Our university laboratory studies how small machines could prospect on the Moon and on asteroids, where their own weight barely holds them down.
We need a small legged mining rover for our indoor sand bed. It must drive over flat ground and anchor itself on rough rock.

1. Build three a year. Our prototype workshop has one technician and can make simple drilling jigs, but no moulds or press tools.
2. Drive at 0.15 m/s or more on level, firm sand, and steer.
3. Grip rough rock while our hoist carries five sixths of the rover's weight. It must stay attached if power is lost.
4. Stand steadily while it changes from driving to gripping and back.
5. Hold a 0.3 kg test load at the tip of one leg, stretched out level, at least 200 mm beyond the edge of the body.
6. Weigh no more than 5.5 kg ready to run, and hang level from a single hook above its middle.
7. Turn on the spot between walls 1 m apart, with its legs in any position.
8. Clear stones 50 mm high under the body and everything that hangs from it.
9. Run from our two-cell 7.4 V lithium packs, 96 × 47 × 25 mm.
10. Carry our instruments on top. Their feet take M3 screws, 22 mm apart in rows of three.
11. Take commands by radio. A stop control within reach from above must cut all motion, and releasing it must start nothing.
12. Work in fine dry sand, which must be able to leave any moving part that touches the ground.
13. Let us change a failed joint drive with hand tools, without cutting or ungluing anything.

---

**Two tripods: how it rolls and how it holds**

1. **Load cases.** I estimate 4.3 kg, or 42 N on Earth and 4.3 × 1.62 = 7.0 N on the Moon. Three cases set the sizes: driving on three feet, holding 0.3 kg on a level leg, and gripping at lunar weight.

2. **Six legs, alternately wheel and claw.** Three wheels carry the rover while the claws move, and three claws carry it while the wheels lift. Four legs, two of each kind, would leave only two feet down at the change. A wheel and a claw on every leg would add 3 × 280 g + 3 × 335 g = 1.85 kg. That makes 6.15 kg, above the limit.

3. **Leg lengths.** Each leg has a swing, a lift and a knee axis. The swing axes stand 119 mm from the centre; then come 50 mm of hip, 68 mm of thigh, and 157 mm from the knee to a claw's sole. A stretched claw reaches 394 mm from the centre, 264 mm beyond the body's 130 mm corner. With spines and claw width, the rover stays within a circle of about 820 mm. The body's middle rides at 122 mm.

4. **Steering with the swing axes.** A separate steering servo would add 62 g to each wheel leg. Instead, the two front wheel legs swing 60° so that all three wheels point forward, with 4° more for trim. The rear leg is then at mid-range and steers. At 64° a hip pillar passes the body's edge with only 0.3 mm to spare.

**One servo for 21 axes**

5. **Torque.** In driving trim the rear wheel stands 222 mm behind the centre and the front pair 162 mm ahead. The rear wheel carries 162/384 of the weight, 17.8 N. With the shin plumb, its lever at the lift axis is 68 × cos 39° = 53 mm, so the servo holds 0.94 N m. A level claw leg with the test load asks 9.81 × (0.147 × 0.034 + 0.050 × 0.09 + 0.335 × 0.178 + 0.3 × 0.225) = 1.34 N m. I choose a 7.4 V double-shaft bus servo, rated at 1.4 N m with 3.4 N m at stall.

6. **Forks on both shaft ends.** The rear wheel puts 17.8 N × 103 mm = 1.83 N m of bending on its swing joint. A fork about 40 mm across turns this into a pair of 46 N forces, one on the horn and one on a 3 × 8 × 4 mm flanged bearing. One shaft end alone would have to take the whole moment.

7. **Metal where the torque is concentrated.** At stall, the horn's screw, 17 mm out, pushes with 3.4/0.017 = 200 N. The hip takes this in a 3 mm aluminium plate. With a 2.5 mm plate on the bearing side, it stands on turned pillars, bonded into PA12 blocks. Thighs, shins and foot brackets are printed PA12. At the knee a threaded metal insert passes the same force to the shin's cheek, at 200/(4 × 3) = 17 MPa. Both kinds of foot fit the same four M3 screws on a 26 mm square.

**A wheel with its motor inside**

8. **Hub drive.** The 25 mm gearmotor lies in an aluminium tube. Two 30 × 37 × 4 mm bearings run on the tube, one on each side of the tyre's middle plane, so the motor shaft carries no weight. A brass 12 mm hexagon drives the rim.

9. **Speed and pull.** At its rated 0.25 N m the motor turns at 60 × (1 − 0.25/0.8) = 41 rpm, which gives 0.19 m/s on the 88 mm tyre. Three wheels pull 3 × 0.25/0.044 = 17 N, or 0.4 of the weight.

**A claw that stays shut**

10. **One servo for three fingers.** A servo per finger would add 124 g to each claw, and 0.22 N m to the level leg. The total of 1.56 N m exceeds the rating. One crank of 10 mm radius therefore pushes three fingers through links and toggles.

11. **Lock.** The crank passes dead centre by 6°, and a dowel in it meets the servo's case. The finger springs hold it there without current.

12. **Uneven rock.** Each pad sits on a toe that yields 14.5° against a spring of 53 N mm per degree, wound up 9°. A caught pad pulls with 53 × 9/40 = 12 N to 53 × 23.5/36 = 35 N while the other fingers go on closing. If all three catch together, I estimate 0.83 N m at the crank without friction, still to be tested.

13. **Spines.** Each pad has six hardened needles, raked 40° inward, each in its own carrier with 4 mm of travel. Springs of 0.02 N/mm begin to yield at lunar weight, but have nothing to spare for going flush. The carriers have 0.5 mm of play on each side, narrow lands and funnel-shaped windows, so that sand can fall out.

**Body, leads and stopping**

14. **Body.** Two 2 mm aluminium hexagons sandwich the six swing servos, which also space them. Slots open to the edge let a servo slide out. The board stands on a hatch and the battery lies in a tray, both fitted from below. The deck has rows of M3 holes 22 mm apart; the antenna, side panel and hoist wires use some of them, and the stop button's head covers two.

15. **Leads.** All 24 drive leads plug in under the deck's central opening. The 18 leg leads leave between the hips, where clips take the pull. They then pass through combs under the forks.

16. **Power.** At rated torque the drives take 21 × 1.24 A + 3 × 0.41 A = 27 A. They run in two fused banks. The latching stop button's break contact switches off both, and the controller re-arms them only on a new command. The aluminium plates would shield an internal antenna, so a whip stands on the deck.

**Making**

- Plates, discs, cranks and links: laser-cut 6061-T6. Joint holes are drilled, reamed or tapped in jigs.
- Housings, fingers, pads, rims and carriers: sintered PA12 powder, which needs no mould. Pivot eyes are reamed afterwards.
- Axle tubes, hub sleeves and fork pillars: turned aluminium. Wheel hubs and pivot sleeves: turned brass.
- Cage posts: sawn stainless hexagon, drilled and tapped at both ends.
- Finger springs: wound from 2.2 mm wire.
- Main board: four-layer FR4.
- Bought: servos, gearmotors, bearings, tyres, needles, spine springs, battery, switches, connectors and fasteners.

**Assembly and service**

1. Press the clinch nuts into the bottom plate. Screw on the swing servos and side panel, then the deck.
2. Join the hip blocks, bond in the pillars, and screw on the plates before the glue sets.
3. Thread a coated wire tie into each wheel leg's thigh, then slide two servos into every thigh.
4. Build the wheel units and claws, then bolt them to their foot brackets and shins.
5. Close each lift and knee joint with its horn, bearing and three screws, with the servo centred.
6. Fit the legs to the body and close their swing joints in the same way. Fit the hatch with its board. Plug in and clip the leads, then fit the battery.

To change a leg servo, open its fork joint, take out its four M2 screws and slide it out. A wheel comes off after its E-clip.

**Check against the brief**

1. Three a year without moulds or press tools: met.
2. Speed: met by calculation, 0.19 m/s at rated torque. Steering and pull on sand are to be tested.
3. Grip on rock: to be tested. A claw's 18 spine springs need 18 × 0.13 = 2.34 N to go flush, against 7.0/3 = 2.33 N of lunar weight, so there is no margin: the springs must become softer or their travel shorter. The claws stay locked without power, but the legs have no brakes and sag; whether the rover stays attached then is to be tested, once the joints hold as point 11 asks.
4. Steady change: met by the two tripods. The centre lies 57 mm inside the wheels' triangle in driving trim, and 113 mm inside the claws'. At this ride height a plumb claw lifts only about 6 mm, so on rougher ground the body must ride higher.
5. Test load: to be tested. The leg holds it 264 mm beyond the body, but the lift servo needs 1.34 of its rated 1.4 N m, and the leads on the leg are not in that sum. Their weight must be added before release, and the leg lightened if the total passes 1.4 N m.
6. Mass: 4.3 kg estimated. Leads may add 0.4 kg, still inside 5.5 kg; to be weighed. Four wires meet in one knot above the middle; level hanging is to be tested.
7. Walls 1 m apart: the rover fits, at about 820 mm. Its wheels roll along their legs and cannot circle its centre, so it must turn on the spot by stepping from one tripod to the other; to be tested.
8. Stones: met under the body, with about 90 mm under the lead guides. Not shown for the lead loops: the lowest clears 60 mm as laid, but how they hang in other poses, driving included, is to be tested. Any that hangs below 50 mm must be shortened or tied up.
9. Battery: size met, in a tray 96.6 × 47.6 mm inside. Whether the laboratory's packs can give 27 A, and 67 A with all drives stalled, has still to be asked. With every drive at rated torque a 4.6 Ah pack lasts only 4.6/27 h, or 10 minutes.
10. Instruments: met; two of the deck's six sides keep all nine of their holes free.
11. Radio and stop: provided, to be tested. Cutting all motion: missed, because stopping lets the legs sag, and the body can sink onto a hand. Before release the lift and knee joints need brakes that close without current, or servos that hold by themselves; either may add mass and use up the 0.06 N m that the level leg has left. Their type, room and mass have still to be worked out, for a hold of at least 1.34 N m at the lift joint; the model has neither.
12. Sand: to be tested. The light springs may not push a sandy carrier out again: at the outer end they give only 0.05 N. Softer ones would give less, so their force must be worked out for this and point 3 together.
13. Drive changes: met. The 21 servos and the three wheel motors are held by screws. A coated wire tie, which untwists by hand, holds each wheel motor's lead on the thigh; a cable tie would have to be cut.

design.py (build123d, millimetres) builds the pieces and their assembly, and ends with product, the parts list, where each made piece names the folder of its shop programs. Its other words: bodies: what moves as one, the first standing still; joins: how the copies of a body hold; joints: a tree, each at 0 in the pose drawn; flexible: thin and springy; stops: copies that meet at the end of a range; loops: pins that close a linkage; followers: pushed along until they touch; springs: their two ends; cables: drawn only; order: each copy with the way it comes from, and how far; show: about six seconds of the product at work; digs: goes into the ground; limbs: a latch, tab or flap that bends as part of its piece; yearly: how many are made in a year; spec: the ratings, loads, sizes and flows of such a product; drives: what moves each axis; tools: tool points with their payload; balances: it walks, flies, swims or balances. Part 1 of 3:

FILE: design.py
"""Six-legged space mining rover: three legs on driven wheels, three on spined anchoring claws."""

from collections import defaultdict
from functools import cache
from math import acos, asin, cos, degrees, radians, sin, tan

from build123d import *


# ---------------------------------------------------------------- skeleton
BODY_HEIGHT = 122  # floor to the middle of the body
SWING_RADIUS = 119  # centre to each swing axis
HIP_LENGTH = 50  # swing axis to lift axis
THIGH_LENGTH = 68  # lift axis to knee
AXLE_DROP = 121  # knee to wheel axle
SWING_RANGE, SWING_TRIM = 60, 4  # the two front wheels stand straight at one end of the range, and steer on past it by the trim
LIFT_RANGE, KNEE_RANGE = (-45, 90), {"wheel": (-10, 143), "claw": (-10, 130)}  # a claw's disc comes to the hip sooner
CRANK_RANGE = (-6, 72)  # locked past dead centre, released

# ---------------------------------------------------------------- holes
M2, M2_5, M3 = 2, 2.5, 3
M2_CLEAR, M3_CLEAR = 2.3, 3.2
M3_MEDIUM = 3.4  # ISO 273 medium, where a printed pattern of holes meets fixed threads
M2_5_CORE, M3_CORE = 2.05, 2.5
M2_SINK, M3_SINK = 4.6, 6.8
PILOT, SMALL_PILOT, SMALL_CLEAR = 2.3, 1.7, 2.4  # for tapping screws 2.9 and 2.2
INSERT_D, CLINCH_D = 4, 4.2
LEAD_IN = 0.4
POCKET_PLAY = 0.3
PRESS_METAL, PRESS_NYLON = 0.01, 0.04  # interference of a bearing on the diameter
SLIDE_PLAY, GLUE_PLAY = 0.02, 0.2  # of a turned seat, and of a bonded one in nylon

# ---------------------------------------------------------------- servo, horn and idler, alike at every joint
SERVO_LENGTH, SERVO_WIDTH, SERVO_HEIGHT = 40, 20, 33
SERVO_NOSE = 10  # shaft to the near end
SERVO_HALF = SERVO_HEIGHT / 2
SERVO_MIDDLE = SERVO_NOSE - SERVO_LENGTH / 2
SERVO_SEAM = 7.5
SERVO_SCREWS = [(-20, -6), (-20, 6)]
SERVO_THREAD = 6
SERVO_PORT_X, SERVO_PORT_Z, SERVO_PORT_DEPTH = -3, -9, 3
SPLINE_TEETH, SPLINE_D, SPLINE_ROOT_D = 25, 5.9, 5.4  # standard 25T servo spline
SHAFT_END = 19.9  # ends of the spline and of the idler boss
SHAFT_THREAD = 7.5
BOSS_D = 7
FORK_OUT = 23  # outer faces of every fork
HORN_HUB_D, HORN_TIP_D, HORN_ARM, HORN_THICK = 8.5, 6.5, 17, 3
HORN_FOOT = 17.2
HORN_PILOT_D, HORN_SEAT_D = 8.7, 8.6  # printed, drilled
IDLER_BORE, IDLER_D, IDLER_FLANGE_D, IDLER_FLANGE, IDLER_WIDTH = 3, 8, 9.5, 0.9, 4  # F693ZZ
IDLER_RING_D = 4.6

# ---------------------------------------------------------------- body
SHEET = 2
DECK_MARGIN = 11  # swing axis to the edge
DECK_OPENING = 57  # centre to the flats of the opening
DECK_ROWS, DECK_PITCH = (66, 83, 106), 22
DECK_TOP, DECK_FLAT = SERVO_HALF + SHEET, SWING_RADIUS * cos(radians(30)) + DECK_MARGIN
PANEL_ANGLE, PANEL_LENGTH, PANEL_FACE, PANEL_WALL, PANEL_SLOT = 150, 72, 111.5, 2.5, (26, 7)
BATTERY, BATTERY_Y = (96, 47, 25), 42
TRAY_FLOOR, TRAY_WALL, TRAY_HEIGHT, TRAY_SCREW_X = 3, 2, 12, 57.5
TRAY = (BATTERY[0] + 2 * (POCKET_PLAY + TRAY_WALL), BATTERY[1] + 2 * (POCKET_PLAY + TRAY_WALL))
STRAP_WIDTH, STRAP_THICK = 20, 1
STRAP_Y = BATTERY[1] / 2 + POCKET_PLAY
BOARD, BOARD_Y, BOARD_CORNER, STANDOFF = (136, 76, 1.6), -24, 3, 8
PLUG_POSTS = [(-11, 32), (11, 32)]  # a standoff on each side of the battery's plug takes its push and pull
BOARD_HOLES = [(x, y) for x in (-60, 60) for y in (-32, 32)] + PLUG_POSTS
WINDOW_PLAY, HATCH_THICK = 1, 2.5
HATCH, HATCH_Y, HATCH_SCREWS = (162, 90), -30, [(x * side, y) for x, y in ((75, 6), (25, -69)) for side in (-1, 1)]
TRAY_SCREWS = [(side * TRAY_SCREW_X, BATTERY_Y) for side in (-1, 1)]
SOCKET_PITCH, SOCKET_HEIGHT = 10, 9.8
BATTERY_PLUG_AT, STOP_SOCKET_AT, SWITCH_SOCKET_AT = (0, 26.5), (47.5, -1.7), (-58, 18.5)
SERVICE_AT = [(57, 11), (10, -13)]  # 5 V, battery checker
CONSOLE_AT = (-11, -13)
PH_SOCKET, PH_HEIGHT, PH_PITCH = (4.5, 6), 8, 2  # JST PH for the serial console and the stop button, whose plugs fit no XH socket
BATTERY_PLUG, BATTERY_PLUG_PITCH, BATTERY_PLUG_PIN_D = (10.3, 21, 26), 10.9, 5.2  # XT90
STOP_ANGLE, STOP_RADIUS = 330, 94.5  # the stop button stands upright on the deck, inside both tripods and clear of every leg
STOP_D, STOP_HEAD, STOP_DEPTH, STOP_TAG_PITCH = 16, (24, 18), 20, 6  # for a 16 mm panel hole
SWITCH_FLANGE, SWITCH_CASE, SWITCH_KNOB, SWITCH_THROW = (36.5, 10, 1), (22, 10, 8), (5, 5, 11), 6  # the main switch, behind the panel's slot
SWITCH_SCREW_PITCH, SWITCH_BOSS, SWITCH_TAG, SWITCH_TAG_PITCH = 32, (5.5, 6.5), 4, 6
RADIO, RADIO_AT, RADIO_PORT = (18, 19.2, 3.2), (0, -28.25), (-5.7, -6.5)  # ESP32-WROOM-32UE and its U.FL socket
ANTENNA_AT, ANTENNA_HEIGHT, ANTENNA_STUD_D, ANTENNA_STUD = (-DECK_PITCH, DECK_ROWS[1]), 32, 6, 7  # a quarter wave over the deck
KNOT_HEIGHT = 143

# ---------------------------------------------------------------- hip
HIP_PLATE, IDLER_PLATE = 3, 2.5  # the idler's flange stands clear of its plate, so that the horn alone locates the fork
HIP_IN = FORK_OUT - HIP_PLATE
PLATE_WIDTH, PLATE_NOSE, PLATE_TAIL, PLATE_CHAMFER = 29, 15, 26, 6
PILLARS = [(21, -6.5), (21, 6.5)]
PILLAR_D, PILLAR_SEAT, PILLAR_SPIGOT, PILLAR_THREAD = 5, 4, 2.2, 7
BLOCK_BACK, BLOCK_FACE, BLOCK_WIDTH, BLOCK_RIB = 17, HIP_LENGTH / 2, 30, 7
BLOCK_SCREWS = [(-11.5, -11.5), (11.5, 11.5)]

# ---------------------------------------------------------------- thigh
THIGH_WIDTH, THIGH_HEIGHT, THIGH_END, THIGH_ROUND = 39, 26, 11, 3.5
THIGH_SLOT = 9.2
THIGH_PORT, KNEE_PORT_RUN = (8.5, 5), 2  # the knee's windows run on toward the hip, where the lead lies down
THIGH_DIMPLES = [(x, z) for x in (14, 34, 54) for z in (-10.5, 10.5)] + [(25, 0), (43, 0)]

# ---------------------------------------------------------------- shin and foot bracket
SHIN_DEPTH, SHIN_TOP, SHIN_BOTTOM, SHIN_WALL = 39, 23, -57, 3
SHIN_IN = FORK_OUT - SHIN_WALL
SHIN_FRONT_WALL, SHIN_FRONT_TOP, SHIN_FRONT_BOTTOM = 2.5, 9, -38
SHIN_GROOVE = (1.5, 10, 16)
EAR_RADIUS, EAR_WINDOW, EAR_WINDOW_Z = 8, (28, 12), 12.5
SHIN_SLOT, SHIN_SLOT_X, SHIN_SLOT_Z = (5, 20), 13, -11
SHIN_WINDOW, SHIN_WINDOW_Z = (26, 12), -31
SHIN_BOLT_X, SHIN_BOLT_Z, SHIN_MIDDLE_HOLE = 12, -50, 2
FOOT_SOLE, FOOT_FLOOR, FOOT_TOP, FOOT_WALL = -59, 3, -44, 3
FOOT_SCREWS = [(x, y) for x in (-13, 13) for y in (-13, 13)]
FOOT_HOLE_D = 22
FOOT_PLATE = 3
FOOT_UNDER = FOOT_SOLE - FOOT_PLATE

# ---------------------------------------------------------------- wheel; z runs along the axle toward the bracket
TYRE_D, TYRE_WIDTH, TREAD_DEPTH, LUGS = 88, 38, 2.5, 28
BEAD_D, BEAD_Z, RIM_D, RIM_Z = 52, 16.5, 57, 18.5
RIM_SPOKES, RIM_HUB_D, RIM_CAP_D, RIM_CAP_Z = 6, 44, 36, -25.5
BRACKET_WIDTH, BRACKET_BOSS_D, BRACKET_IN, BRACKET_OUT, COVER = 24, 33, 22, 31, 2
BRACKET_TOP = AXLE_DROP + FOOT_UNDER
BRACKET_SCREW_X, BRACKET_SCREW_Z, BRACKET_LEAD_Z = 7.5, 26.5, 28
COVER_ROWS = (18, 42)
COVER_SCREWS = [(x, y) for x in (-7.5, 7.5) for y in COVER_ROWS]
BUSH_D, BUSH_BORE, BUSH_SLOT, BUSH_LIP = 5, 2.7, 3.2, (5.8, 1)
JAW_GAP, JAW_LENGTH, JAW_RIB = 2.2, 10, 2  # the cover's upper screws clamp the motor's lead between a bed and two ribs
MOTOR_D, MOTOR_FACE, MOTOR_LENGTH, MOTOR_FLANGE = 25, -16, 46.5, 2.5  # 25GA-310
GEARBOX_LENGTH, CAN_LENGTH, CAN_D, ENCODER_D = 23, 18.5, 24.4, 21
MOTOR_SCREW_X, MOTOR_SHAFT_D, MOTOR_SHAFT, MOTOR_FLAT = 8.5, 4, 9.5, 1.5
BEARING_BORE, BEARING_D, BEARING_WIDTH, BEARING_Z = 30, 37, 4, (-8, 14)  # 6706ZZ
BEARING_END = BEARING_Z[1] + BEARING_WIDTH
TUBE_NOSE, TUBE_BORE, TUBE_COLLAR_D, TUBE_SPIGOT_D = MOTOR_FACE - MOTOR_FLANGE, MOTOR_D + POCKET_PLAY, 32, 28
LEAD_SLOT, LEAD_SLOT_DEPTH = 5, 5.5
SLEEVE_D, SLEEVE_LIP, SLEEVE_LIP_D = 40, 1.5, 35
HUB_AF, HUB_LENGTH, SET_SCREW = 12, 6.5, 4  # 12 mm model-car hexagon
HUB_GROOVE_D, HUB_GROOVE, HUB_COLLAR_D, HUB_COLLAR, E_CLIP = 9, 1.15, 11.5, 2, 1.1  # DIN 6799 size 9
HUB_Z = RIM_CAP_Z + HUB_LENGTH
SET_SCREW_Z = HUB_Z - HUB_LENGTH / 2

# ---------------------------------------------------------------- claw; z as in the shin, the first finger on +x
FINGERS = (0, 120, 240)
DISC_D, POST_RADIUS, POST_AF, POST_LENGTH, POST_THREAD = 91, 39, 5, 55, 8
FRAME_TOP = FOOT_UNDER - POST_LENGTH
FRAME_THICK, FRAME_FLOOR, RING_D, RING_WALL, RING_HEIGHT, LUG_WIDTH = 8, 3, 64, 2.5, 24, 10
FRAME_BOTTOM = FRAME_TOP - FRAME_THICK
GRIP_SERVO_Z = FRAME_BOTTOM + SERVO_HALF
DISC_HORN_D, DISC_HORN_THICK, DISC_HORN_SCREW, DISC_HORN_TURN = 20, 2.5, 7, 45  # 25T disc horn, M3 on a 14 mm circle
CRANK_D, CRANK_RADIUS, CRANK_THICK = 27, 10, 4
CRANK_Z = GRIP_SERVO_Z + SHAFT_END + DISC_HORN_THICK
CRANK_TOP = CRANK_Z + CRANK_THICK
CRANK_SCREWS = [Vector(DISC_HORN_SCREW, 0).rotate(Axis.Z, side * DISC_HORN_TURN) for side in (-1, 1)]
# Past dead centre a pin in the crank's ear meets the side of the servo's case, and the grip holds without current
LOCK_PIN_D, LOCK_PIN_LENGTH, LOCK_PIN_PRESS, LOCK_RADIUS, LOCK_EAR = 4, 14, 0.02, 17, 12
LOCK_ANGLE = 180 + degrees(asin((SERVO_WIDTH + LOCK_PIN_D) / 2 / LOCK_RADIUS)) - CRANK_RANGE[0]
LOCK_PIN_AT = Vector(LOCK_RADIUS, 0).rotate(Axis.Z, LOCK_ANGLE)
PIN_D, PIN_PLAY, PIN_THREAD, SIDE_PLAY = 4, 0.05, 6, 0.25  # every pivot is a plain barrel in reamed eyes
LINK_LENGTH, LINK_WIDTH, LINK_THICK, LINK_PIN_SHOULDER, LINK_PIN_THREAD = 19.5, 7.5, 2.5, 3, 3.5
LINK_Z = CRANK_TOP + LINK_PIN_SHOULDER / 2
KNUCKLE_REACH, KNUCKLE_HEIGHT = 8, 10
TOGGLE_LENGTH, TOGGLE_EYE, TOGGLE_TILT = 11, 8, 8  # it points at the crank pin, so that the link is not bent
FINGER_RADIUS, FINGER_WIDTH, FINGER_DEPTH, FINGER_CHEEK, FORK_WIDTH = 44, 18, 10, 2.5, 24
FINGER_PIVOT_Z, FINGER_TOP_Z = FRAME_BOTTOM + FRAME_THICK / 2, -87
FINGER_SLOT = FINGER_WIDTH - 2 * FINGER_CHEEK
TOGGLE_WIDTH = TOE_WIDTH = FINGER_SLOT - 2 * SIDE_PLAY
WRIST_Z = FINGER_TOP_Z + TOGGLE_LENGTH * sin(radians(TOGGLE_TILT))
KNUCKLE_RADIUS = FINGER_RADIUS - TOGGLE_LENGTH * cos(radians(TOGGLE_TILT)) - KNUCKLE_REACH
CRANK_ANGLE = degrees(acos((KNUCKLE_RADIUS**2 + CRANK_RADIUS**2 - LINK_LENGTH**2) / (2 * KNUCKLE_RADIUS * CRANK_RADIUS)))
LINK_ANGLE = degrees(asin(CRANK_RADIUS * sin(radians(CRANK_ANGLE)) / LINK_LENGTH))

# Each toe yields against a torsion spring of 53 N mm a degree, so that the three pads catch one after another
SPRING_WIRE, SPRING_D, SPRING_PITCH, SPRING_COILS, SPRING_LEGS, SPRING_TILT, SPRING_PRELOAD = 2.2, 10, 2.3, 2, (24, 15), 11, 9
SPRING_WRAP = 360 * SPRING_COILS + 2 * SPRING_TILT
SPRING_SPAN = SPRING_PITCH * SPRING_WRAP / 360
TOE_RADIUS, TOE_POCKET, TOE_TAIL, TOE_YIELD, TOE_HOLE = 8, (12.4, 7.5), (5, 13), 14.5, 2.5
FINGER_WEB, FINGER_BAR = (13.5, 28), 4  # the web's ends along the spring's leg; how far the cross bar laps the toe's tails
PIVOT_D, PIVOT_NOSE = 6, (0.6, 1)  # a sleeve keeps finger, toe and wound spring together, in the frame or out of it

PAD_RADIUS, PAD_SOLE, PAD_LENGTH, PAD_WIDTH, PAD_HEIGHT, PAD_ROUND = 42, -157, 34, 42, 19, 10
PAD_EAR_LENGTH, PAD_EAR_HEIGHT, PAD_EAR_IN, PAD_EAR_OUT = 17, 8.5, 8, 11
PAD_BOLT_X, PAD_BOLT_Z, PAD_BOLT_D = 4.5, 23.3, 4.1
HEEL_X, HEEL_Z = PAD_RADIUS - FINGER_RADIUS, PAD_SOLE + PAD_HEIGHT - FINGER_PIVOT_Z
SOLE_LENGTH, SOLE_WIDTH, SOLE_THICK, SOLE_STEP = 31, 39.6, 3.5, 2
SOLE_SCREWS = [(x, y) for x in (-13.2, 13.2) for y in (-17.7, 17.7)]

# Each spine follows the rock on a soft coil spring until it lies flush with the sole, and gives to the drag on a tongue of the pad
SPINES = [(x, y) for x in (-7.5, 5) for y in (-11, 0, 11)]
SPINE_D, SPINE_LENGTH, SPINE_POINT, SPINE_RAKE, SPINE_TRAVEL, SPINE_HOLE = 1.2, 11.5, 3.5, 40, 4, 1.3
CARRIER, CARRIER_FOOT, CARRIER_SEAT, SPINE_X = (6.5, 8, 12.5), 4.4, 7, -2
CARRIER_WAIST, CARRIER_LAND, CARRIER_SHOULDER, CARRIER_POCKET, CARRIER_DRAIN = 5.6, 1.5, 3, 4, 2  # it runs on four narrow lands
SPINE_DEPTH = SPINE_LENGTH - SPINE_TRAVEL / cos(radians(SPINE_RAKE))
SPINE_PLANE = Plane((SPINE_X, 0, 0), x_dir=(0, 1, 0), z_dir=Vector(0, 0, -1).rotate(Axis.Y, SPINE_RAKE))
CELL_GAP = 0.5  # on each side: the running gap of sintered nylon, and twice a grain of fine sand
CELL_FRONT, CELL_WIDTH, CELL_ROOF = -CARRIER[0] / 2 - CELL_GAP, CARRIER[1] + 2 * CELL_GAP, CARRIER[2] + SPINE_TRAVEL
COIL_D, COIL_WIRE, COIL_PIP = 3, 0.15, (2.2, 1.5)
# A tongue of 6 N/mm yields 0.8 mm, at 1 % strain, before the carrier meets the shoulders beside it; the spine's point has then given 1 to 1.5 mm, and carries 3 to 4 N
TONGUE_LENGTH, TONGUE_WIDTH, TONGUE_ROOT, TONGUE_TIP, TONGUE_LEAN, TONGUE_TRAVEL = 12.7, 5.5, 2, 1.2, 0.9, 0.8
TONGUE_X, TONGUE_Z = CARRIER[0] / 2, CELL_ROOF - TONGUE_LENGTH  # where it meets the carrier
CELL_BACK = TONGUE_X + TONGUE_LEAN + TONGUE_ROOT + CELL_GAP
CARRIER_PIVOT, CARRIER_ROCK = 8.5, 8  # under the drag a carrier rocks about this height, and so many degrees
SOLE_FUNNEL, SPINE_NOTCH = 1.7, (6, 2.2)  # every cell drains through its window

# ---------------------------------------------------------------- leads
SERVO_LEAD, FOOT_LEAD, POWER_LEAD, THIN_LEAD, COAX, BRIDLE = 2.5, 3, 5, 1.5, 1.13, 1.6
LEAD_SQUEEZE = 0.3  # of a jacket, in a clip
# The leads of two legs leave in the middle of their bay, where no hip comes, turn down over a round nose and pass under the forks
LEAD_BAYS = {90: (2, 3), 210: (4, 5), 330: (6, 1)}
LEG_LEADS = {"lift": (1, SERVO_LEAD), "knee": (-1, SERVO_LEAD), "foot": (0, FOOT_LEAD)}  # lane and diameter
LANE_PITCH, COMB_PITCH = 3.6, 5.5  # in the body's clip, and under the hip
LEAD_LEVELS = (14, 9.3, 11.9, 14.7)  # swing, lift, knee and foot lead cross the body so far above its middle
GUIDE_FLOOR, GUIDE_NOSE, GUIDE_BEND, GUIDE_INSIDE, GUIDE_CHEEK, GUIDE_RIM = 2, 6.5, 7.5, 22, 2.5, 3
CLIP, CLIP_SCREW_PITCH = (8, 37, 7), 29
GRIP_LENGTH, GRIP_WALL = 4, 2.5  # of the snap clips on hip, thigh and foot bracket
HIP_COMB, THIGH_GRIP, FOOT_GRIP = (28.5, -27), (44, -SERVO_PORT_Z, -16), (-14, 0, -50)
TIE_X, TIE_WIDTH, TIE_THICK, TIE_BAR = 21, 2.5, 1, 3  # a tie through the thigh's back holds a wheel's lead up, away from the tyre
LOOP_DEPTH, LOOP_STEP = 44, 3.5  # the loops under a hip hang so far below the body's middle, with slack for every range


def standing_lift(tilt):
    """The lift angle at which a wheel touches the floor, with its shin so far out of plumb."""
    return degrees(asin((AXLE_DROP * cos(radians(tilt)) + TYRE_D / 2 - BODY_HEIGHT) / THIGH_LENGTH))


# Per leg: foot, swing, lift, shin tilt, turn of the foot on its square of screws, the side on which its long loops hang.
LEGS = {
    1: ("claw", -23, 57, 34, 270, 1),
    2: ("wheel", 36, standing_lift(21), 21, 180, 1),
    3: ("claw", -1, 42, 12, 90, -1),
    4: ("wheel", -25, standing_lift(13), 13, 0, -1),
    5: ("claw", 22, 39, 6, 90, 1),
    6: ("wheel", 15, standing_lift(0), 0, 180, 1),
}
DRIVING_SWING, TRAILING_LEG = {1: 0, 2: -60, 3: 0, 4: 0, 5: 0, 6: 60}, 4  # all three wheels point along x
PLAIN_SHIN_LEG = 1
TOP_LEAD_LEGS = (1, 3)
WHEEL_BOW = {2: (-42, -50), 4: (-48, -54), 6: (-16, 2)}  # (x, z) on the shin, by which a wheel's lead takes its slack for the knee

# Board sockets of each leg, (x, y, angle): swing, lift, knee, foot. All stand inside the deck's opening.
SOCKETS = {leg: [(side * (first + SOCKET_PITCH * n), y, 270) for n in range(4)]
           for pair, first, y in (((3, 2), 22, 27.5), ((4, 1), 18, 8), ((5, 6), 20, -10)) for leg, side in zip(pair, (-1, 1))}
SOCKETS[5][3], SOCKETS[6][3] = (-23, -24, 180), (23, -24, 180)

UP, DOWN = (Align.CENTER, Align.CENTER, Align.MIN), (Align.CENTER, Align.CENTER, Align.MAX)


# ================================================================ sketches that several pieces share
def half_section(points):
    """A closed outline of (radius, z), to be revolved about z."""
    with BuildSketch(Plane.XZ) as section:
        with BuildLine():
            Polyline(*points, close=True)
        make_face()
    return section.sketch


def spline_sketch(z):
    corners = [Vector((SPLINE_ROOT_D if n % 2 else SPLINE_D) / 2, 0).rotate(Axis.Z, 180 * n / SPLINE_TEETH) for n in range(2 * SPLINE_TEETH)]
    with BuildSketch(Plane.XY.offset(z)) as teeth:
        Polygon(*corners, align=None)
    return teeth.sketch


def hexagon_plate_sketch(shaft_hole, rows):
    """The outline and holes that deck and bottom plate have in common. A swing servo slides out along each slot."""
    with BuildSketch() as plate:
        RegularPolygon(DECK_FLAT, 6, major_radius=False)
        fillet(plate.vertices(), DECK_MARGIN)
        with PolarLocations(SWING_RADIUS, 6):
            with Locations((DECK_MARGIN, 0)):
                SlotCenterToCenter(2 * DECK_MARGIN, shaft_hole, mode=Mode.SUBTRACT)
            with Locations(*SERVO_SCREWS):
                Circle(M2_CLEAR / 2, mode=Mode.SUBTRACT)
        for row in rows:
            with PolarLocations(row, 6, start_angle=30):
                with GridLocations(0, DECK_PITCH, 1, 3):
                    Circle(M3_CLEAR / 2, mode=Mode.SUBTRACT)
    return plate.sketch


def hip_plate_sketch():
    with BuildSketch() as plate:
        with Locations(((PLATE_TAIL - PLATE_NOSE) / 2, 0)):
            Rectangle(PLATE_TAIL + PLATE_NOSE, PLATE_WIDTH)
        chamfer(plate.vertices().group_by(Axis.X)[0], PLATE_CHAMFER)
        fillet(plate.vertices(), 3)
        with Locations(*PILLARS):
            Circle(PILLAR_SEAT / 2, mode=Mode.SUBTRACT)
    return plate.sketch


def lead_grip_sketch(at, d, root):
    """A snap clip round a lead that runs along x through the point; it grows from the level z = root, and opens away from it."""
    x, y, z = at
    with BuildSketch(Plane.YZ.offset(x)) as grip:
        with Locations(Pos(y, z) * Rot(0, 0, 0 if root < z else 180)):
            Circle(d / 2 + GRIP_WALL)
            Rectangle(d + 2 * GRIP_WALL, abs(z - root), align=(Align.CENTER, Align.MAX))
            Circle((d - LEAD_SQUEEZE) / 2, mode=Mode.SUBTRACT)
            Rectangle(0.7 * d, d + GRIP_WALL, align=(Align.CENTER, Align.MIN), mode=Mode.SUBTRACT)
    return grip.sketch


def spring_leg(side, along, inward=0):
    """A point (x, z) on the upper (1) or lower (-1) leg of a finger spring, so far inward of the wire's centre."""
    r, tilt = SPRING_D / 2 + inward, radians(SPRING_TILT)
    return along * sin(tilt) - r * cos(tilt), side * (along * cos(tilt) + r * sin(tilt))


def spring_leg_plane(side, inward=0):
    """Square to that leg, where it leaves the coil."""
    (x, z), (x1, z1) = spring_leg(side, 0, inward), spring_leg(side, 1, inward)
    return Plane((x, side * SPRING_SPAN / 2, z), z_dir=(x1 - x, 0, z1 - z))


def bracket_sketch(z):
    with BuildSketch(Plane.XY.offset(z)) as keyhole:
        Circle(BRACKET_BOSS_D / 2)
        Rectangle(BRACKET_WIDTH, BRACKET_TOP, align=(Align.CENTER, Align.MIN))
    return keyhole.sketch


def tyre_sketch(inset, bead):
    """The tyre's section, inset from its outside; bead is its half width on the rim."""
    r, z, seat = TYRE_D / 2 - inset, TYRE_WIDTH / 2 - inset, BEAD_D / 2
    with BuildSketch(Plane.XZ) as section:
        with BuildLine():
            ThreePointArc((r - 5, z - 2), (r, 0), (r - 5, 2 - z))
            for side in (-1, 1):
                ThreePointArc((r - 5, side * (z - 2)), ((r + seat - 2) / 2, side * z), (RIM_D / 2, side * bead))
            Polyline((RIM_D / 2, bead), (seat, bead), (seat, -bead), (RIM_D / 2, -bead))
        make_face()
    return section.sketch


# ================================================================ body
@cache
def make_deck():
    with BuildPart() as deck:
        extrude(hexagon_plate_sketch(HORN_HUB_D + 1, DECK_ROWS), SHEET)
        with BuildSketch() as opening:
            RegularPolygon(DECK_OPENING, 6, major_radius=False)
            fillet(opening.vertices(), 2)
            with PolarLocations(STOP_RADIUS, 1, start_angle=STOP_ANGLE):
                Circle((STOP_D + POCKET_PLAY) / 2)
            with Locations(ANTENNA_AT):
                Circle((ANTENNA_STUD_D + POCKET_PLAY) / 2)
        extrude(amount=SHEET, mode=Mode.SUBTRACT)
    return deck.part


@cache
def make_bottom_plate():
    with BuildPart() as plate:
        extrude(hexagon_plate_sketch(BOSS_D + POCKET_PLAY, DECK_ROWS[2:]), SHEET)
        with BuildSketch() as window:  # board and battery go in from below
            with Locations((0, BOARD_Y)):
                Rectangle(BOARD[0] + 2 * WINDOW_PLAY, BOARD[1] + 2 * WINDOW_PLAY)
                Rectangle(TRAY[0] + WINDOW_PLAY, BATTERY_Y - BOARD_Y + (TRAY[1] + WINDOW_PLAY) / 2, align=(Align.CENTER, Align.MIN))
            fillet(window.vertices(), 2)
            with Locations(*HATCH_SCREWS, *TRAY_SCREWS):
                Circle(CLINCH_D / 2)
            with PolarLocations(DECK_ROWS[1], 2, start_angle=90):
                with GridLocations(0, DECK_PITCH, 1, 3):
                    Circle(M3_CLEAR / 2)
            with PolarLocations(DECK_ROWS[-1], len(LEAD_BAYS), start_angle=min(LEAD_BAYS)):  # for the lead clips
                with GridLocations(0, CLIP_SCREW_PITCH, 1, 2):
                    Circle(M3_CLEAR / 2)
        extrude(amount=SHEET, mode=Mode.SUBTRACT)
    return plate.part


@cache
def make_hatch():
    with BuildPart() as hatch:
        with BuildSketch():
            with Locations((0, HATCH_Y)):
                RectangleRounded(*HATCH, 6)
            with Locations(*HATCH_SCREWS, *[(x, y + BOARD_Y) for x, y in BOARD_HOLES]):
                Circle(M3_CLEAR / 2, mode=Mode.SUBTRACT)
        extrude(amount=HATCH_THICK)
    return hatch.part


@cache
def make_lead_guide():
    """Lies on the bottom plate and covers its edge: the leads turn down over the nose, between two cheeks."""
    edge, nose = DECK_FLAT - DECK_ROWS[-1] + POCKET_PLAY, (GUIDE_NOSE, GUIDE_FLOOR - GUIDE_BEND)
    with BuildPart() as guide:
        with BuildSketch(Plane.XZ):
            with Locations(nose):
                Circle(GUIDE_BEND + GUIDE_RIM)
        extrude(amount=GUIDE_INSIDE / 2 + GUIDE_CHEEK, both=True)
        with BuildSketch(Plane.XZ):
            with Locations(nose):
                Circle(2 * GUIDE_BEND)
                Circle(GUIDE_BEND, mode=Mode.SUBTRACT)
        extrude(amount=GUIDE_INSIDE / 2, both=True, mode=Mode.SUBTRACT)
        with Locations((edge, 0, 0)):  # room for the plate
            Box(4 * GUIDE_BEND, CLIP[1], 4 * GUIDE_BEND, align=(Align.MAX, Align.CENTER, Align.MAX), mode=Mode.SUBTRACT)
        with Locations((CLIP[0] / 2 + POCKET_PLAY, 0, 0)):  # the cheeks' ends locate the clip
            Box(4 * GUIDE_BEND, CLIP[1], GUIDE_BEND, align=(Align.MAX, Align.CENTER, Align.MIN), mode=Mode.SUBTRACT)
        with BuildSketch():
            RectangleRounded(2 * GUIDE_NOSE, CLIP[1], 2)
            with GridLocations(0, CLIP_SCREW_PITCH, 1, 2):
                Circle(M3_CLEAR / 2, mode=Mode.SUBTRACT)
        extrude(amount=GUIDE_FLOOR)
    return guide.part


@cache
def make_lead_clip():
    """Two screws draw it onto the guide, and squeeze six leads, so that no pull reaches the board."""
    with BuildPart() as clip:
        with BuildSketch():
            RectangleRounded(CLIP[0], CLIP[1], 3)
        extrude(amount=CLIP[2])
        with BuildSketch(Plane.YZ):
            for lane, d in LEG_LEADS.values():
                with Locations(*[(side * (1.5 + lane) * LANE_PITCH, d / 2 - LEAD_SQUEEZE) for side in (-1, 1)]):
                    Circle(d / 2)
                    Rectangle(d, d, align=(Align.CENTER, Align.MAX))
        extrude(amount=CLIP[0], both=True, mode=Mode.SUBTRACT)
        with GridLocations(0, CLIP_SCREW_PITCH, 1, 2):
            Hole(PILOT / 2)
    return clip.part


@cache
def make_side_panel():
    boss_x = DECK_ROWS[-1] - PANEL_FACE
    with BuildPart() as panel:
        with BuildSketch():
            Rectangle(PANEL_WALL, PANEL_LENGTH, align=(Align.MAX, Align.CENTER))
            with Locations((boss_x, -DECK_PITCH), (boss_x, DECK_PITCH)):  # screw bosses
                RectangleRounded(8, 7, 2)
        extrude(amount=SERVO_HALF, both=True)
        with BuildSketch(Plane.YZ):
            RectangleRounded(*PANEL_SLOT, 1)
        extrude(amount=-PANEL_WALL, mode=Mode.SUBTRACT)
        with Locations((boss_x, -DECK_PITCH), (boss_x, DECK_PITCH)):
            Hole(PILOT / 2)
        with Locations(Plane.ZY.offset(PANEL_WALL + SWITCH_BOSS[1])):  # bosses for the main switch
            with GridLocations(0, SWITCH_SCREW_PITCH, 1, 2):
                Cylinder(SWITCH_BOSS[0] / 2, SWITCH_BOSS[1], align=DOWN)
                Hole(SMALL_PILOT / 2, SWITCH_BOSS[1])
    return panel.part


@cache
def make_battery_tray():
    """Its ears bear on the underside of the bottom plate, at z = 0."""
    with BuildPart() as tray:
        with BuildSketch():
            RectangleRounded(*TRAY, 3)
            RectangleRounded(2 * TRAY_SCREW_X + 10, 20, 5)
        extrude(amount=-TRAY_FLOOR)
        with BuildSketch():
            RectangleRounded(*TRAY, 3)
            Rectangle(TRAY[0] - 2 * TRAY_WALL, TRAY[1] - 2 * TRAY_WALL, mode=Mode.SUBTRACT)
        extrude(amount=TRAY_HEIGHT)
        chamfer(tray.faces().sort_by(Axis.Z)[-1].edges(), LEAD_IN)
        with Locations(*[(0, side * (STRAP_Y + TRAY_WALL), -TRAY_FLOOR) for side in (-1, 1)]):  # gaps for the strap
            Box(STRAP_WIDTH + 2, 2 * TRAY_WALL, TRAY_FLOOR + TRAY_HEIGHT, align=UP, mode=Mode.SUBTRACT)
        with GridLocations(2 * TRAY_SCREW_X, 0, 2, 1):
            Hole(M3_MEDIUM / 2)
    return tray.part


@cache
def make_main_board():
    with BuildPart() as board:
        with BuildSketch():
            RectangleRounded(BOARD[0], BOARD[1], BOARD_CORNER)
            with Locations(*BOARD_HOLES):
                Circle(M3_CLEAR / 2, mode=Mode.SUBTRACT)
            with Locations(BATTERY_PLUG_AT):
                with GridLocations(0, BATTERY_PLUG_PITCH, 1, 2):
                    Circle(BATTERY_PLUG_PIN_D / 2, mode=Mode.SUBTRACT)
        extrude(amount=BOARD[2])
    return board.part


# ================================================================ hip
@cache
def make_horn_plate():
    with BuildPart() as plate:
        extrude(hip_plate_sketch(), HIP_PLATE)
        with Locations((0, 0, HIP_PLATE)):
            CounterSinkHole(HORN_SEAT_D / 2, HORN_SEAT_D / 2 + LEAD_IN, None, 90)
        with Locations((HORN_ARM, 0)):
            Hole(M3 / 2)
    return plate.part


@cache
def make_idler_plate():
    with BuildPart() as plate:
        extrude(hip_plate_sketch(), IDLER_PLATE)
        with Locations((0, 0, IDLER_PLATE)):  # the bearing's outer ring floats in this seat
            CounterSinkHole((IDLER_D + SLIDE_PLAY) / 2, IDLER_D / 2 + 0.3, None, 90)
    return plate.part


@cache
def make_fork_pillar():
    """Two of them space and clock the plates of a fork, by a spigot in each, and carry its torque into the whole length of the block."""
    end = HIP_IN + PILLAR_SPIGOT
    with BuildPart() as pillar:
        Cylinder(PILLAR_D / 2, 2 * HIP_IN)
        Cylinder((PILLAR_SEAT - SLIDE_PLAY) / 2, 2 * end)
        rims = pillar.edges().filter_by(GeomType.CIRCLE).sort_by(Axis.Z)
        chamfer([rims[0], rims[-1]], 0.3)
        with Locations(Plane.XY.offset(end), Plane.XY.rotated((180, 0, 0)).offset(end)):
            CounterSinkHole(M2_5 / 2, M2_5 / 2 + 0.1, PILLAR_THREAD, 90)
            Hole(M2_5_CORE / 2, PILLAR_THREAD + 2)
    return pillar.part


def hip_block():
    """The web of one fork, with the joint's axis on z. It is bonded round the two pillars."""
    end = HIP_IN - POCKET_PLAY / 2
    with BuildPart() as block:
        with Locations(((BLOCK_BACK + BLOCK_FACE) / 2, 0)):
            Box(BLOCK_FACE - BLOCK_BACK, BLOCK_WIDTH, 2 * end)
        with Locations(*PILLARS):
            Hole((PILLAR_D + GLUE_PLAY) / 2)
        with Locations((HORN_ARM, 0, -end), (HORN_ARM, 0, end)):  # room for the tip of the horn screw
            Hole(2, 1)
    return block.part


@cache
def make_swing_block():
    with BuildPart() as block:
        add(hip_block())
        for z in (-HIP_IN, SERVO_HALF - 0.5):  # only a rib passes the edges of the body's plates
            with BuildSketch(Plane.XY.offset(z)):
                Rectangle(2 * BLOCK_FACE, BLOCK_WIDTH)
                Rectangle(2 * BLOCK_FACE, BLOCK_RIB, mode=Mode.SUBTRACT)
            extrude(amount=HIP_IN - SERVO_HALF + 0.5, mode=Mode.SUBTRACT)
        with Locations(Plane.YZ.offset(BLOCK_FACE)):
            with Locations(*BLOCK_SCREWS):
                Hole(M3_CLEAR / 2)
            Cone(2.5, 2.1, 2.5, align=UP)  # pilot peg
        x, z = HIP_COMB  # a shelf under the lift block, whose three clips keep the leads below the forks
        with Locations((BLOCK_FACE - 1, 0, -(BLOCK_WIDTH / 2 + POCKET_PLAY))):
            Box(x + GRIP_LENGTH / 2 - BLOCK_FACE + 1, 2 * (COMB_PITCH + GRIP_WALL) + SERVO_LEAD, HIP_IN - BLOCK_WIDTH / 2 - 2 * POCKET_PLAY, align=(Align.MIN, Align.CENTER, Align.MAX))
        for lane, d in LEG_LEADS.values():
            extrude(lead_grip_sketch((x, lane * COMB_PITCH, z), d, 1 - HIP_IN), GRIP_LENGTH / 2, both=True)
    return block.part


@cache
def make_lift_block():
    with BuildPart() as block:
        add(hip_block())
        with Locations(Plane.YZ.offset(BLOCK_FACE)):
            with Locations(*[(z, y) for y, z in BLOCK_SCREWS]):
                Hole(PILOT / 2)
            CounterSinkHole(2.6, 3, 3, 90)
    return block.part


# ================================================================ thigh, shin, foot bracket
@cache
def make_thigh():
    middle, pocket = THIGH_LENGTH / 2, SERVO_LENGTH - SERVO_NOSE + POCKET_PLAY / 2
    screws = [(x, z) for x0, z in SERVO_SCREWS for x in (-x0, THIGH_LENGTH + x0)]
    with BuildPart() as thigh:
        with BuildSketch(Plane.XZ) as side:
            with Locations((middle, 0)):
                Rectangle(THIGH_LENGTH + 2 * THIGH_END, THIGH_HEIGHT)
            fillet(side.vertices(), THIGH_ROUND)
        extrude(amount=THIGH_WIDTH / 2, both=True)
        fillet(thigh.faces().filter_by(Axis.Y).edges(), 1)
        for axis, way in ((0, -1), (THIGH_LENGTH, 1)):  # a servo slides in from each end, its shafts in the slots
            with Locations((axis + way * (20 - pocket / 2 - 10), 0, 0)):
                Box(pocket + 20, SERVO_HEIGHT + POCKET_PLAY, SERVO_WIDTH + POCKET_PLAY, mode=Mode.SUBTRACT)
            with BuildSketch(Plane.XZ):
                with Locations((axis + way * 10, 0)):
                    SlotCenterToCenter(20, THIGH_SLOT)
            extrude(amount=THIGH_WIDTH, both=True, mode=Mode.SUBTRACT)
        with Locations((middle, 0, 0)):  # window in the middle rib
            Box(10, SERVO_HEIGHT - 8, SERVO_WIDTH - 6, mode=Mode.SUBTRACT)
        with BuildSketch():  # a window over each socket of the servos
            for x, run in ((-SERVO_PORT_X, 0), (THIGH_LENGTH + SERVO_PORT_X, KNEE_PORT_RUN)):
                with Locations((x - run / 2, -SERVO_PORT_Z)):
                    RectangleRounded(THIGH_PORT[0] + run, THIGH_PORT[1], 1)
        extrude(amount=THIGH_HEIGHT, both=True, mode=Mode.SUBTRACT)
        with BuildSketch(Plane.XZ):  # a tunnel turns the wire tie round a bar in the wall
            with Locations((TIE_X, THIGH_HEIGHT / 2)):
                Circle(TIE_BAR / 2 + TIE_THICK + 2 * POCKET_PLAY)
                Circle(TIE_BAR / 2, mode=Mode.SUBTRACT)
        extrude(amount=TIE_WIDTH / 2 + POCKET_PLAY, both=True, mode=Mode.SUBTRACT)
        extrude(lead_grip_sketch(THIGH_GRIP, SERVO_LEAD, 1 - THIGH_HEIGHT / 2), GRIP_LENGTH / 2, both=True)
        for face in (Plane.XZ.offset(THIGH_WIDTH / 2), Plane.XZ.rotated((180, 0, 0)).offset(THIGH_WIDTH / 2)):
            with Locations(face):
                with Locations(*screws):
                    CounterSinkHole(M2_CLEAR / 2, M2_SINK / 2, 4, 90)
                with Locations(*THIGH_DIMPLES):
                    Hole(1, 1.8)
    return thigh.part


def shin_shell(windows):
    with BuildPart() as shin:
        with BuildSketch(Plane.XZ) as side:
            with Locations((0, (SHIN_TOP + SHIN_BOTTOM) / 2)):
                Rectangle(SHIN_DEPTH, SHIN_TOP - SHIN_BOTTOM)
            fillet(side.vertices().group_by(Axis.Y)[-1], EAR_RADIUS)
            fillet(side.vertices().group_by(Axis.Y)[0], 2)
        extrude(amount=FORK_OUT, both=True)
        fillet(shin.faces().filter_by(Axis.Y).edges(), 0.8)
        with BuildSketch(Plane.XZ):  # all between the cheeks but the front wall
            Rectangle(2 * SHIN_DEPTH, -3 * SHIN_BOTTOM)
            with Locations((SHIN_DEPTH / 2 - SHIN_FRONT_WALL, SHIN_FRONT_BOTTOM)):
                Rectangle(2 * SHIN_FRONT_WALL, SHIN_FRONT_TOP - SHIN_FRONT_BOTTOM, align=Align.MIN, mode=Mode.SUBTRACT)
        extrude(amount=SHIN_IN, both=True, mode=Mode.SUBTRACT)
        with Locations((SHIN_DEPTH / 2 - SHIN_FRONT_WALL, -SERVO_PORT_Z, SHIN_FRONT_TOP)):  # clears a lead on top of the thigh when the leg is straight
            Box(*SHIN_GROOVE, align=(Align.MIN, Align.CENTER, Align.MAX), mode=Mode.SUBTRACT)
        with BuildSketch(Plane.XZ):
            with Locations((0, EAR_WINDOW_Z)):
                RectangleRounded(*EAR_WINDOW, 3.5)
            with Locations((-SHIN_SLOT_X, SHIN_SLOT_Z), (SHIN_SLOT_X, SHIN_SLOT_Z)):
                RectangleRounded(*SHIN_SLOT, 1.5)
            if windows:
                with Locations((0, SHIN_WINDOW_Z)):
                    RectangleRounded(*SHIN_WINDOW, 3)
            with Locations((-SHIN_BOLT_X, SHIN_BOLT_Z), (SHIN_BOLT_X, SHIN_BOLT_Z)):
                Circle(M3_CLEAR / 2)
            with Locations((0, SHIN_BOLT_Z)):
                Circle(SHIN_MIDDLE_HOLE / 2)
        extrude(amount=FORK_OUT, both=True, mode=Mode.SUBTRACT)
        with Locations(Plane.XZ.offset(FORK_OUT)):  # horn side
            CounterSinkHole(HORN_PILOT_D / 2, HORN_PILOT_D / 2 + LEAD_IN, SHIN_WALL, 90)
            with Locations((0, -HORN_ARM)):
                Hole(INSERT_D / 2, SHIN_WALL)
        with Locations(Plane.ZX.offset(FORK_OUT)):  # idler side
            CounterSinkHole((IDLER_D - PRESS_NYLON) / 2, IDLER_D / 2 + 0.3, SHIN_WALL, 90)
    return shin.part


@cache
def make_shin():
    return shin_shell(windows=True)


@cache
def make_plain_shin():
    return shin_shell(windows=False)


@cache
def make_foot_bracket():
    with BuildPart() as foot:
        with BuildSketch(Plane.XY.offset(FOOT_SOLE)):  # the shin stands on this ledge
            RectangleRounded(SHIN_DEPTH, 2 * FORK_OUT, 2)
        extrude(amount=SHIN_BOTTOM - FOOT_SOLE)
        chamfer(foot.faces().sort_by(Axis.Z)[0].edges(), 0.8)
        with BuildSketch(Plane.XZ) as side:
            with Locations((0, (FOOT_TOP + SHIN_BOTTOM) / 2)):
                Rectangle(SHIN_DEPTH, FOOT_TOP - SHIN_BOTTOM)
            fillet(side.vertices().group_by(Axis.Y)[-1].sort_by(Axis.X)[-1], 2)
            chamfer(side.vertices().group_by(Axis.Y)[-1].sort_by(Axis.X)[0], 5)  # clears the thigh at full bend
        extrude(amount=SHIN_IN - POCKET_PLAY / 2, both=True)
        chamfer(foot.faces().sort_by(Axis.Z)[-1].edges().filter_by(Axis.X), LEAD_IN)
        with Locations((0, 0, FOOT_SOLE + FOOT_FLOOR)):
            Box(SHIN_DEPTH, 2 * (SHIN_IN - FOOT_WALL), 20, align=UP, mode=Mode.SUBTRACT)
            Hole(FOOT_HOLE_D / 2)
            with Locations(*FOOT_SCREWS):
                Hole(M3_MEDIUM / 2)
        with Locations(Plane.XZ):
            with Locations((-SHIN_BOLT_X, SHIN_BOLT_Z), (SHIN_BOLT_X, SHIN_BOLT_Z)):
                Hole(M3_CLEAR / 2)
            with Locations((0, SHIN_BOLT_Z)):
                Hole(SHIN_MIDDLE_HOLE / 2)
        extrude(lead_grip_sketch(FOOT_GRIP, FOOT_LEAD, FOOT_SOLE + FOOT_FLOOR), GRIP_LENGTH / 2, both=True)
    return foot.part


# ================================================================ wheel unit
@cache
def make_wheel_plate():
    with BuildPart() as plate:
        with BuildSketch():
            with Locations((0, (BRACKET_OUT + COVER - FORK_OUT) / 2)):
                RectangleRounded(SHIN_DEPTH, BRACKET_OUT + COVER + FORK_OUT, 3)
            with Locations(*FOOT_SCREWS):
                Circle(M3 / 2, mode=Mode.SUBTRACT)
            with Locations((-BRACKET_SCREW_X, BRACKET_SCREW_Z), (BRACKET_SCREW_X, BRACKET_SCREW_Z)):
                Circle(M3_CLEAR / 2, mode=Mode.SUBTRACT)
            with Locations((0, BRACKET_LEAD_Z)):
                Circle(BUSH_D / 2, mode=Mode.SUBTRACT)
                Rectangle(BUSH_SLOT, 2 * BUSH_D, align=(Align.CENTER, Align.MIN), mode=Mode.SUBTRACT)  # the lead is laid in with its plug on
        extrude(amount=FOOT_PLATE)
    return plate.part


@cache
def make_wheel_bracket():
    with BuildPart() as bracket:
        extrude(bracket_sketch(BRACKET_IN), BRACKET_OUT - BRACKET_IN)
        with Locations(Plane.XY.rotated((180, 0, 0)).offset(-BRACKET_IN)):
            CounterSinkHole((TUBE_SPIGOT_D + GLUE_PLAY) / 2, TUBE_SPIGOT_D / 2 + 0.5, None, 90)
        with Locations((0, 0, BRACKET_OUT)):
            with Locations(*COVER_SCREWS):
                Hole(SMALL_PILOT / 2, 6)
            Box(LEAD_SLOT, BRACKET_TOP, LEAD_SLOT_DEPTH, align=(Align.CENTER, Align.MIN, Align.MAX), mode=Mode.SUBTRACT)  # channel for the lead
            with Locations((0, -TUBE_BORE / 2)):  # key for the axle tube
                Box(LEAD_SLOT - POCKET_PLAY, 2, LEAD_SLOT_DEPTH - 0.5, align=(Align.CENTER, Align.MAX, Align.MAX))
        with Locations((0, COVER_ROWS[-1], BRACKET_LEAD_Z - JAW_GAP / 2)):  # bed of the lead's clamp
            Box(LEAD_SLOT, JAW_LENGTH, LEAD_SLOT_DEPTH / 2, align=DOWN)
        with Locations((0, BRACKET_TOP, BRACKET_LEAD_Z)):  # room for the grommet's lip
            Box(BUSH_LIP[0] + 2 * POCKET_PLAY, BUSH_LIP[1] + POCKET_PLAY, BUSH_LIP[0] + 2 * POCKET_PLAY, align=(Align.CENTER, Align.MAX, Align.CENTER), mode=Mode.SUBTRACT)
        with Locations(Plane.ZX.offset(BRACKET_TOP)):
            with Locations((BRACKET_SCREW_Z, -BRACKET_SCREW_X), (BRACKET_SCREW_Z, BRACKET_SCREW_X)):
                Hole(PILOT / 2, 14)
    return bracket.part

@cache
def make_axle_tube():
    """Holds the motor inside; the wheel's bearings slide on outside. Its slot takes the bracket's key on one side and the lead on the other."""
    seat, collar, spigot = (BEARING_BORE - SLIDE_PLAY) / 2, TUBE_COLLAR_D / 2, TUBE_SPIGOT_D / 2
    with BuildPart() as tube:
        revolve(half_section([(0, TUBE_NOSE), (seat, TUBE_NOSE), (seat, BEARING_END), (collar, BEARING_END), (collar, BRACKET_IN), (spigot, BRACKET_IN), (spigot, BRACKET_OUT), (0, BRACKET_OUT)]), Axis.Z)
        rims = tube.edges().filter_by(GeomType.CIRCLE).sort_by(Axis.Z)
        chamfer([rims[0], rims[-1]], LEAD_IN)
        with Locations((0, 0, BRACKET_OUT)):
            CounterSinkHole(TUBE_BORE / 2, TUBE_BORE / 2 + LEAD_IN, BRACKET_OUT - MOTOR_FACE, 90)
            Hole((BOSS_D + POCKET_PLAY) / 2)
            Box(LEAD_SLOT, TUBE_COLLAR_D, LEAD_SLOT_DEPTH, align=DOWN, mode=Mode.SUBTRACT)
        with Locations(Plane.XY.rotated((180, 0, 0)).offset(-TUBE_NOSE)):
            with GridLocations(2 * MOTOR_SCREW_X, 0, 2, 1):
                CounterSinkHole(M3_CLEAR / 2, M3_SINK / 2, MOTOR_FLANGE, 90)
    return tube.part


@cache
def make_hub_sleeve():
    with BuildPart() as sleeve:
        with Locations((0, 0, BEARING_END)):
            Cylinder(SLEEVE_D / 2, BEARING_END - BEARING_Z[0] + SLEEVE_LIP, align=DOWN)
            CounterSinkHole((BEARING_D - PRESS_METAL) / 2, BEARING_D / 2 + LEAD_IN, BEARING_END - BEARING_Z[0], 90)
            Hole(SLEEVE_LIP_D / 2)
    return sleeve.part


@cache
def make_bracket_cover():
    with BuildPart() as cover:
        extrude(bracket_sketch(0), COVER)
        chamfer(cover.faces().sort_by(Axis.Z)[-1].edges(), 0.6)
        Cone(MOTOR_D / 2 - LEAD_IN, MOTOR_D / 2, 0.8, align=DOWN)  # spigot
        Cylinder(ENCODER_D / 2 + 0.5, 0.8, align=DOWN, mode=Mode.SUBTRACT)
        with BuildSketch(Plane.YZ):  # two round ribs press the lead on its bed
            with Locations(*[(COVER_ROWS[-1] + side * JAW_LENGTH / 4, 0) for side in (-1, 1)]):
                SlotOverall(2 * (BRACKET_OUT - BRACKET_LEAD_Z - JAW_GAP / 2), JAW_RIB, rotation=90)
        extrude(amount=LEAD_SLOT / 2 - POCKET_PLAY, both=True)
        with Locations((0, 0, COVER)):
            CounterSinkHole(3, 4, 1.2, 90)
            with Locations(*COVER_SCREWS):
                Hole(SMALL_CLEAR / 2)
    return cover.part


@cache
def make_rim():
    bead, flange, hub, seat, cap = BEAD_D / 2, RIM_D / 2, RIM_HUB_D / 2, (SLEEVE_D + GLUE_PLAY) / 2, RIM_CAP_D / 2
    mouth, floor, room, inside = BEARING_END, BEARING_Z[0] - SLEEVE_LIP, BEARING_BORE / 2 + 1, HUB_Z - POCKET_PLAY
    with BuildPart() as rim:
        revolve(half_section([
            (0, RIM_CAP_Z), (cap - 1, RIM_CAP_Z), (cap, RIM_CAP_Z + 1), (cap, -RIM_Z),
            (flange, -RIM_Z), (flange, -BEAD_Z), (bead, -BEAD_Z), (bead, BEAD_Z), (flange, BEAD_Z), (flange, RIM_Z), (bead - 2, RIM_Z), (bead - 2, -BEAD_Z + 1),
            (hub, -BEAD_Z + 1), (hub, mouth), (seat + LEAD_IN, mouth), (seat, mouth - LEAD_IN), (seat, floor), (room, floor), (room, inside), (0, inside)]), Axis.Z)
        with Locations((0, 0, -BEAD_Z)):
            with PolarLocations((hub + bead - 2) / 2, RIM_SPOKES):
                Box(bead - hub - 1, 2, BEAD_Z + mouth - 0.5, align=UP)
        with BuildSketch(Plane.XY.offset(RIM_CAP_Z)):  # the 12 mm hexagon alone drives the wheel
            RegularPolygon((HUB_AF + POCKET_PLAY) / 2, 6, major_radius=False, rotation=30)
        extrude(amount=HUB_LENGTH, mode=Mode.SUBTRACT)
        chamfer(rim.edges().filter_by(GeomType.LINE).filter_by_position(Axis.Z, inside - 0.01, inside + 0.01), LEAD_IN)
    return rim.part


@cache
def make_bearing_spacer():
    with BuildPart() as spacer:
        Cylinder(BEARING_D / 2 - 0.15, BEARING_Z[1] - BEARING_Z[0] - BEARING_WIDTH, align=UP)
        Hole(BEARING_D / 2 - 1.5)
        chamfer(spacer.edges().filter_by(GeomType.CIRCLE).group_by(SortBy.RADIUS)[-1], 0.3)
    return spacer.part


@cache
def make_wheel_hub():
    with BuildPart() as hub:
        with BuildSketch():
            RegularPolygon(HUB_AF / 2, 6, major_radius=False)
        extrude(amount=-HUB_LENGTH)
        with Locations((0, 0, -HUB_LENGTH)):  # the E-clip in this groove keeps the wheel on
            Cylinder(HUB_GROOVE_D / 2, HUB_GROOVE, align=DOWN)
        with Locations((0, 0, -HUB_LENGTH - HUB_GROOVE)):
            Cylinder(HUB_COLLAR_D / 2, HUB_COLLAR, align=DOWN)
        chamfer(hub.faces().sort_by(Axis.Z)[0].edges(), LEAD_IN)
        CounterSinkHole(MOTOR_SHAFT_D / 2, MOTOR_SHAFT_D / 2 + 0.3, None, 90)
        with Locations(Plane.ZX.offset(HUB_AF / 2)):
            with Locations((-HUB_LENGTH / 2, 0)):
                Hole(M3 / 2, HUB_AF / 2)
    return hub.part


# ================================================================ claw
@cache
def make_claw_disc():
    with BuildPart() as disc:
        with BuildSketch():
            Circle(DISC_D / 2)
            Circle(FOOT_HOLE_D / 2, mode=Mode.SUBTRACT)
            with Locations(*FOOT_SCREWS):
                Circle(M3 / 2, mode=Mode.SUBTRACT)
            with PolarLocations(POST_RADIUS, 3, start_angle=60):
                Circle(M3_CLEAR / 2, mode=Mode.SUBTRACT)
        extrude(amount=FOOT_PLATE)
    return disc.part


@cache
def make_cage_post():
    with BuildPart() as post:
        with BuildSketch():
            RegularPolygon(POST_AF / 2, 6, major_radius=False)
        extrude(amount=POST_LENGTH)
        with Locations(Plane.XY.offset(POST_LENGTH), Plane.XY.rotated((180, 0, 0))):
            CounterSinkHole(M3 / 2, M3 / 2 + 0.15, POST_THREAD, 90)
            Hole(M3_CORE / 2, POST_THREAD + 2)
    return post.part


@cache
def make_claw_frame():
    ring, floor = RING_D / 2, Plane.XY.offset(FRAME_FLOOR)
    with BuildPart() as frame:
        with BuildSketch():
            Circle(ring)
            with Locations((SERVO_MIDDLE, 0)):
                RectangleRounded(SERVO_LENGTH + 2 * RING_WALL, SERVO_WIDTH + 2 * RING_WALL, 4)
        extrude(amount=RING_HEIGHT)
        with BuildSketch(floor):
            Circle(ring - RING_WALL)
        extrude(amount=RING_HEIGHT, mode=Mode.SUBTRACT)
        with BuildSketch():  # a well in the floor locates the servo
            with Locations((SERVO_MIDDLE, 0)):
                RectangleRounded(SERVO_LENGTH + 2 * RING_WALL, SERVO_WIDTH + 2 * RING_WALL, 4)
        extrude(amount=-FRAME_FLOOR)
        with BuildSketch():
            with Locations((SERVO_MIDDLE, 0)):
                RectangleRounded(SERVO_LENGTH + POCKET_PLAY, SERVO_WIDTH + POCKET_PLAY, 2)
        extrude(amount=RING_HEIGHT, mode=Mode.SUBTRACT)
        with BuildSketch():  # lugs for the posts
            with PolarLocations(POST_RADIUS - 2, 3, start_angle=60):
                RectangleRounded(LUG_WIDTH + 3, LUG_WIDTH, 1)
        extrude(amount=FRAME_THICK)
        for angle in FINGERS:  # forks for the fingers
            with BuildSketch(Plane.XZ.rotated((0, 0, angle))):
                with Locations((FINGER_RADIUS, FRAME_THICK / 2)):
                    Circle(FRAME_THICK / 2)
                    Rectangle(FINGER_RADIUS - ring + RING_WALL + 1, FRAME_THICK, align=(Align.MAX, Align.CENTER))
                    Circle(PIN_D / 2, mode=Mode.SUBTRACT)
            extrude(amount=FORK_WIDTH / 2, both=True)
        with PolarLocations(FINGER_RADIUS, 3):
            Box(2 * TOE_RADIUS + 3, FINGER_WIDTH + 2 * SIDE_PLAY, FRAME_THICK, align=UP, mode=Mode.SUBTRACT)
        with PolarLocations(POST_RADIUS, 3, start_angle=60):
            Hole(M3_CLEAR / 2)
        Hole((BOSS_D + POCKET_PLAY) / 2)
        with Locations(*SERVO_SCREWS):
            Hole(M2_CLEAR / 2)
    return frame.part


@cache
def make_crank():
    with BuildPart() as crank:
        with BuildSketch() as outline:
            Circle(CRANK_D / 2)
            SlotCenterPoint(LOCK_PIN_AT / 2, LOCK_PIN_AT, LOCK_EAR)
            fillet(outline.vertices().sort_by_distance(LOCK_PIN_AT / 2)[:2], CRANK_THICK / 2)
            with Locations(LOCK_PIN_AT):
                Circle((LOCK_PIN_D - LOCK_PIN_PRESS) / 2, mode=Mode.SUBTRACT)
            with PolarLocations(CRANK_RADIUS, 3):
                Circle(M3 / 2, mode=Mode.SUBTRACT)
            Circle(M3_CLEAR / 2, mode=Mode.SUBTRACT)
        extrude(amount=CRANK_THICK)
        with Locations(*[(at.X, at.Y, CRANK_THICK) for at in CRANK_SCREWS]):
            CounterSinkHole(M3_CLEAR / 2, M3_SINK / 2, None, 90)
    return crank.part


@cache
def make_link():
    with BuildPart() as link:
        with BuildSketch():
            with Locations((LINK_LENGTH / 2, 0)):
                SlotCenterToCenter(LINK_LENGTH, LINK_WIDTH)
            with Locations((0, 0), (LINK_LENGTH, 0)):
                Circle(PIN_D / 2, mode=Mode.SUBTRACT)
        extrude(amount=LINK_THICK)
    return link.part


@cache
def make_knuckle():
    """Two forks at a right angle: one on the link's upright pin, which is the z axis, and one on the toggle's level pin."""
    drop, gap, eye = WRIST_Z - LINK_Z, LINK_THICK + 2 * SIDE_PLAY, LINK_WIDTH / 2 + SIDE_PLAY
    with BuildPart() as knuckle:
        with BuildSketch(Plane.XZ):
            with Locations((KNUCKLE_REACH, drop)):
                Circle(TOGGLE_EYE / 2)
            Rectangle(KNUCKLE_REACH, KNUCKLE_HEIGHT, align=(Align.MIN, Align.CENTER))
        extrude(amount=FINGER_WIDTH / 2, both=True)
        Cylinder(eye, KNUCKLE_HEIGHT)
        Cylinder(eye + 0.1, gap, mode=Mode.SUBTRACT)
        with Locations((2, 0, 0)):
            Box(KNUCKLE_REACH, FINGER_WIDTH, gap, align=(Align.MAX, Align.CENTER, Align.CENTER), mode=Mode.SUBTRACT)
        with Locations((KNUCKLE_REACH - TOGGLE_EYE / 2 - SIDE_PLAY, 0, 0)):
            Box(2 * KNUCKLE_REACH, FINGER_SLOT, 2 * KNUCKLE_HEIGHT, align=(Align.MIN, Align.CENTER, Align.CENTER), mode=Mode.SUBTRACT)
        Hole(PIN_D / 2)
        with Locations(Plane.XZ):
            with Locations((KNUCKLE_REACH, drop)):
                Hole(PIN_D / 2)
    return knuckle.part
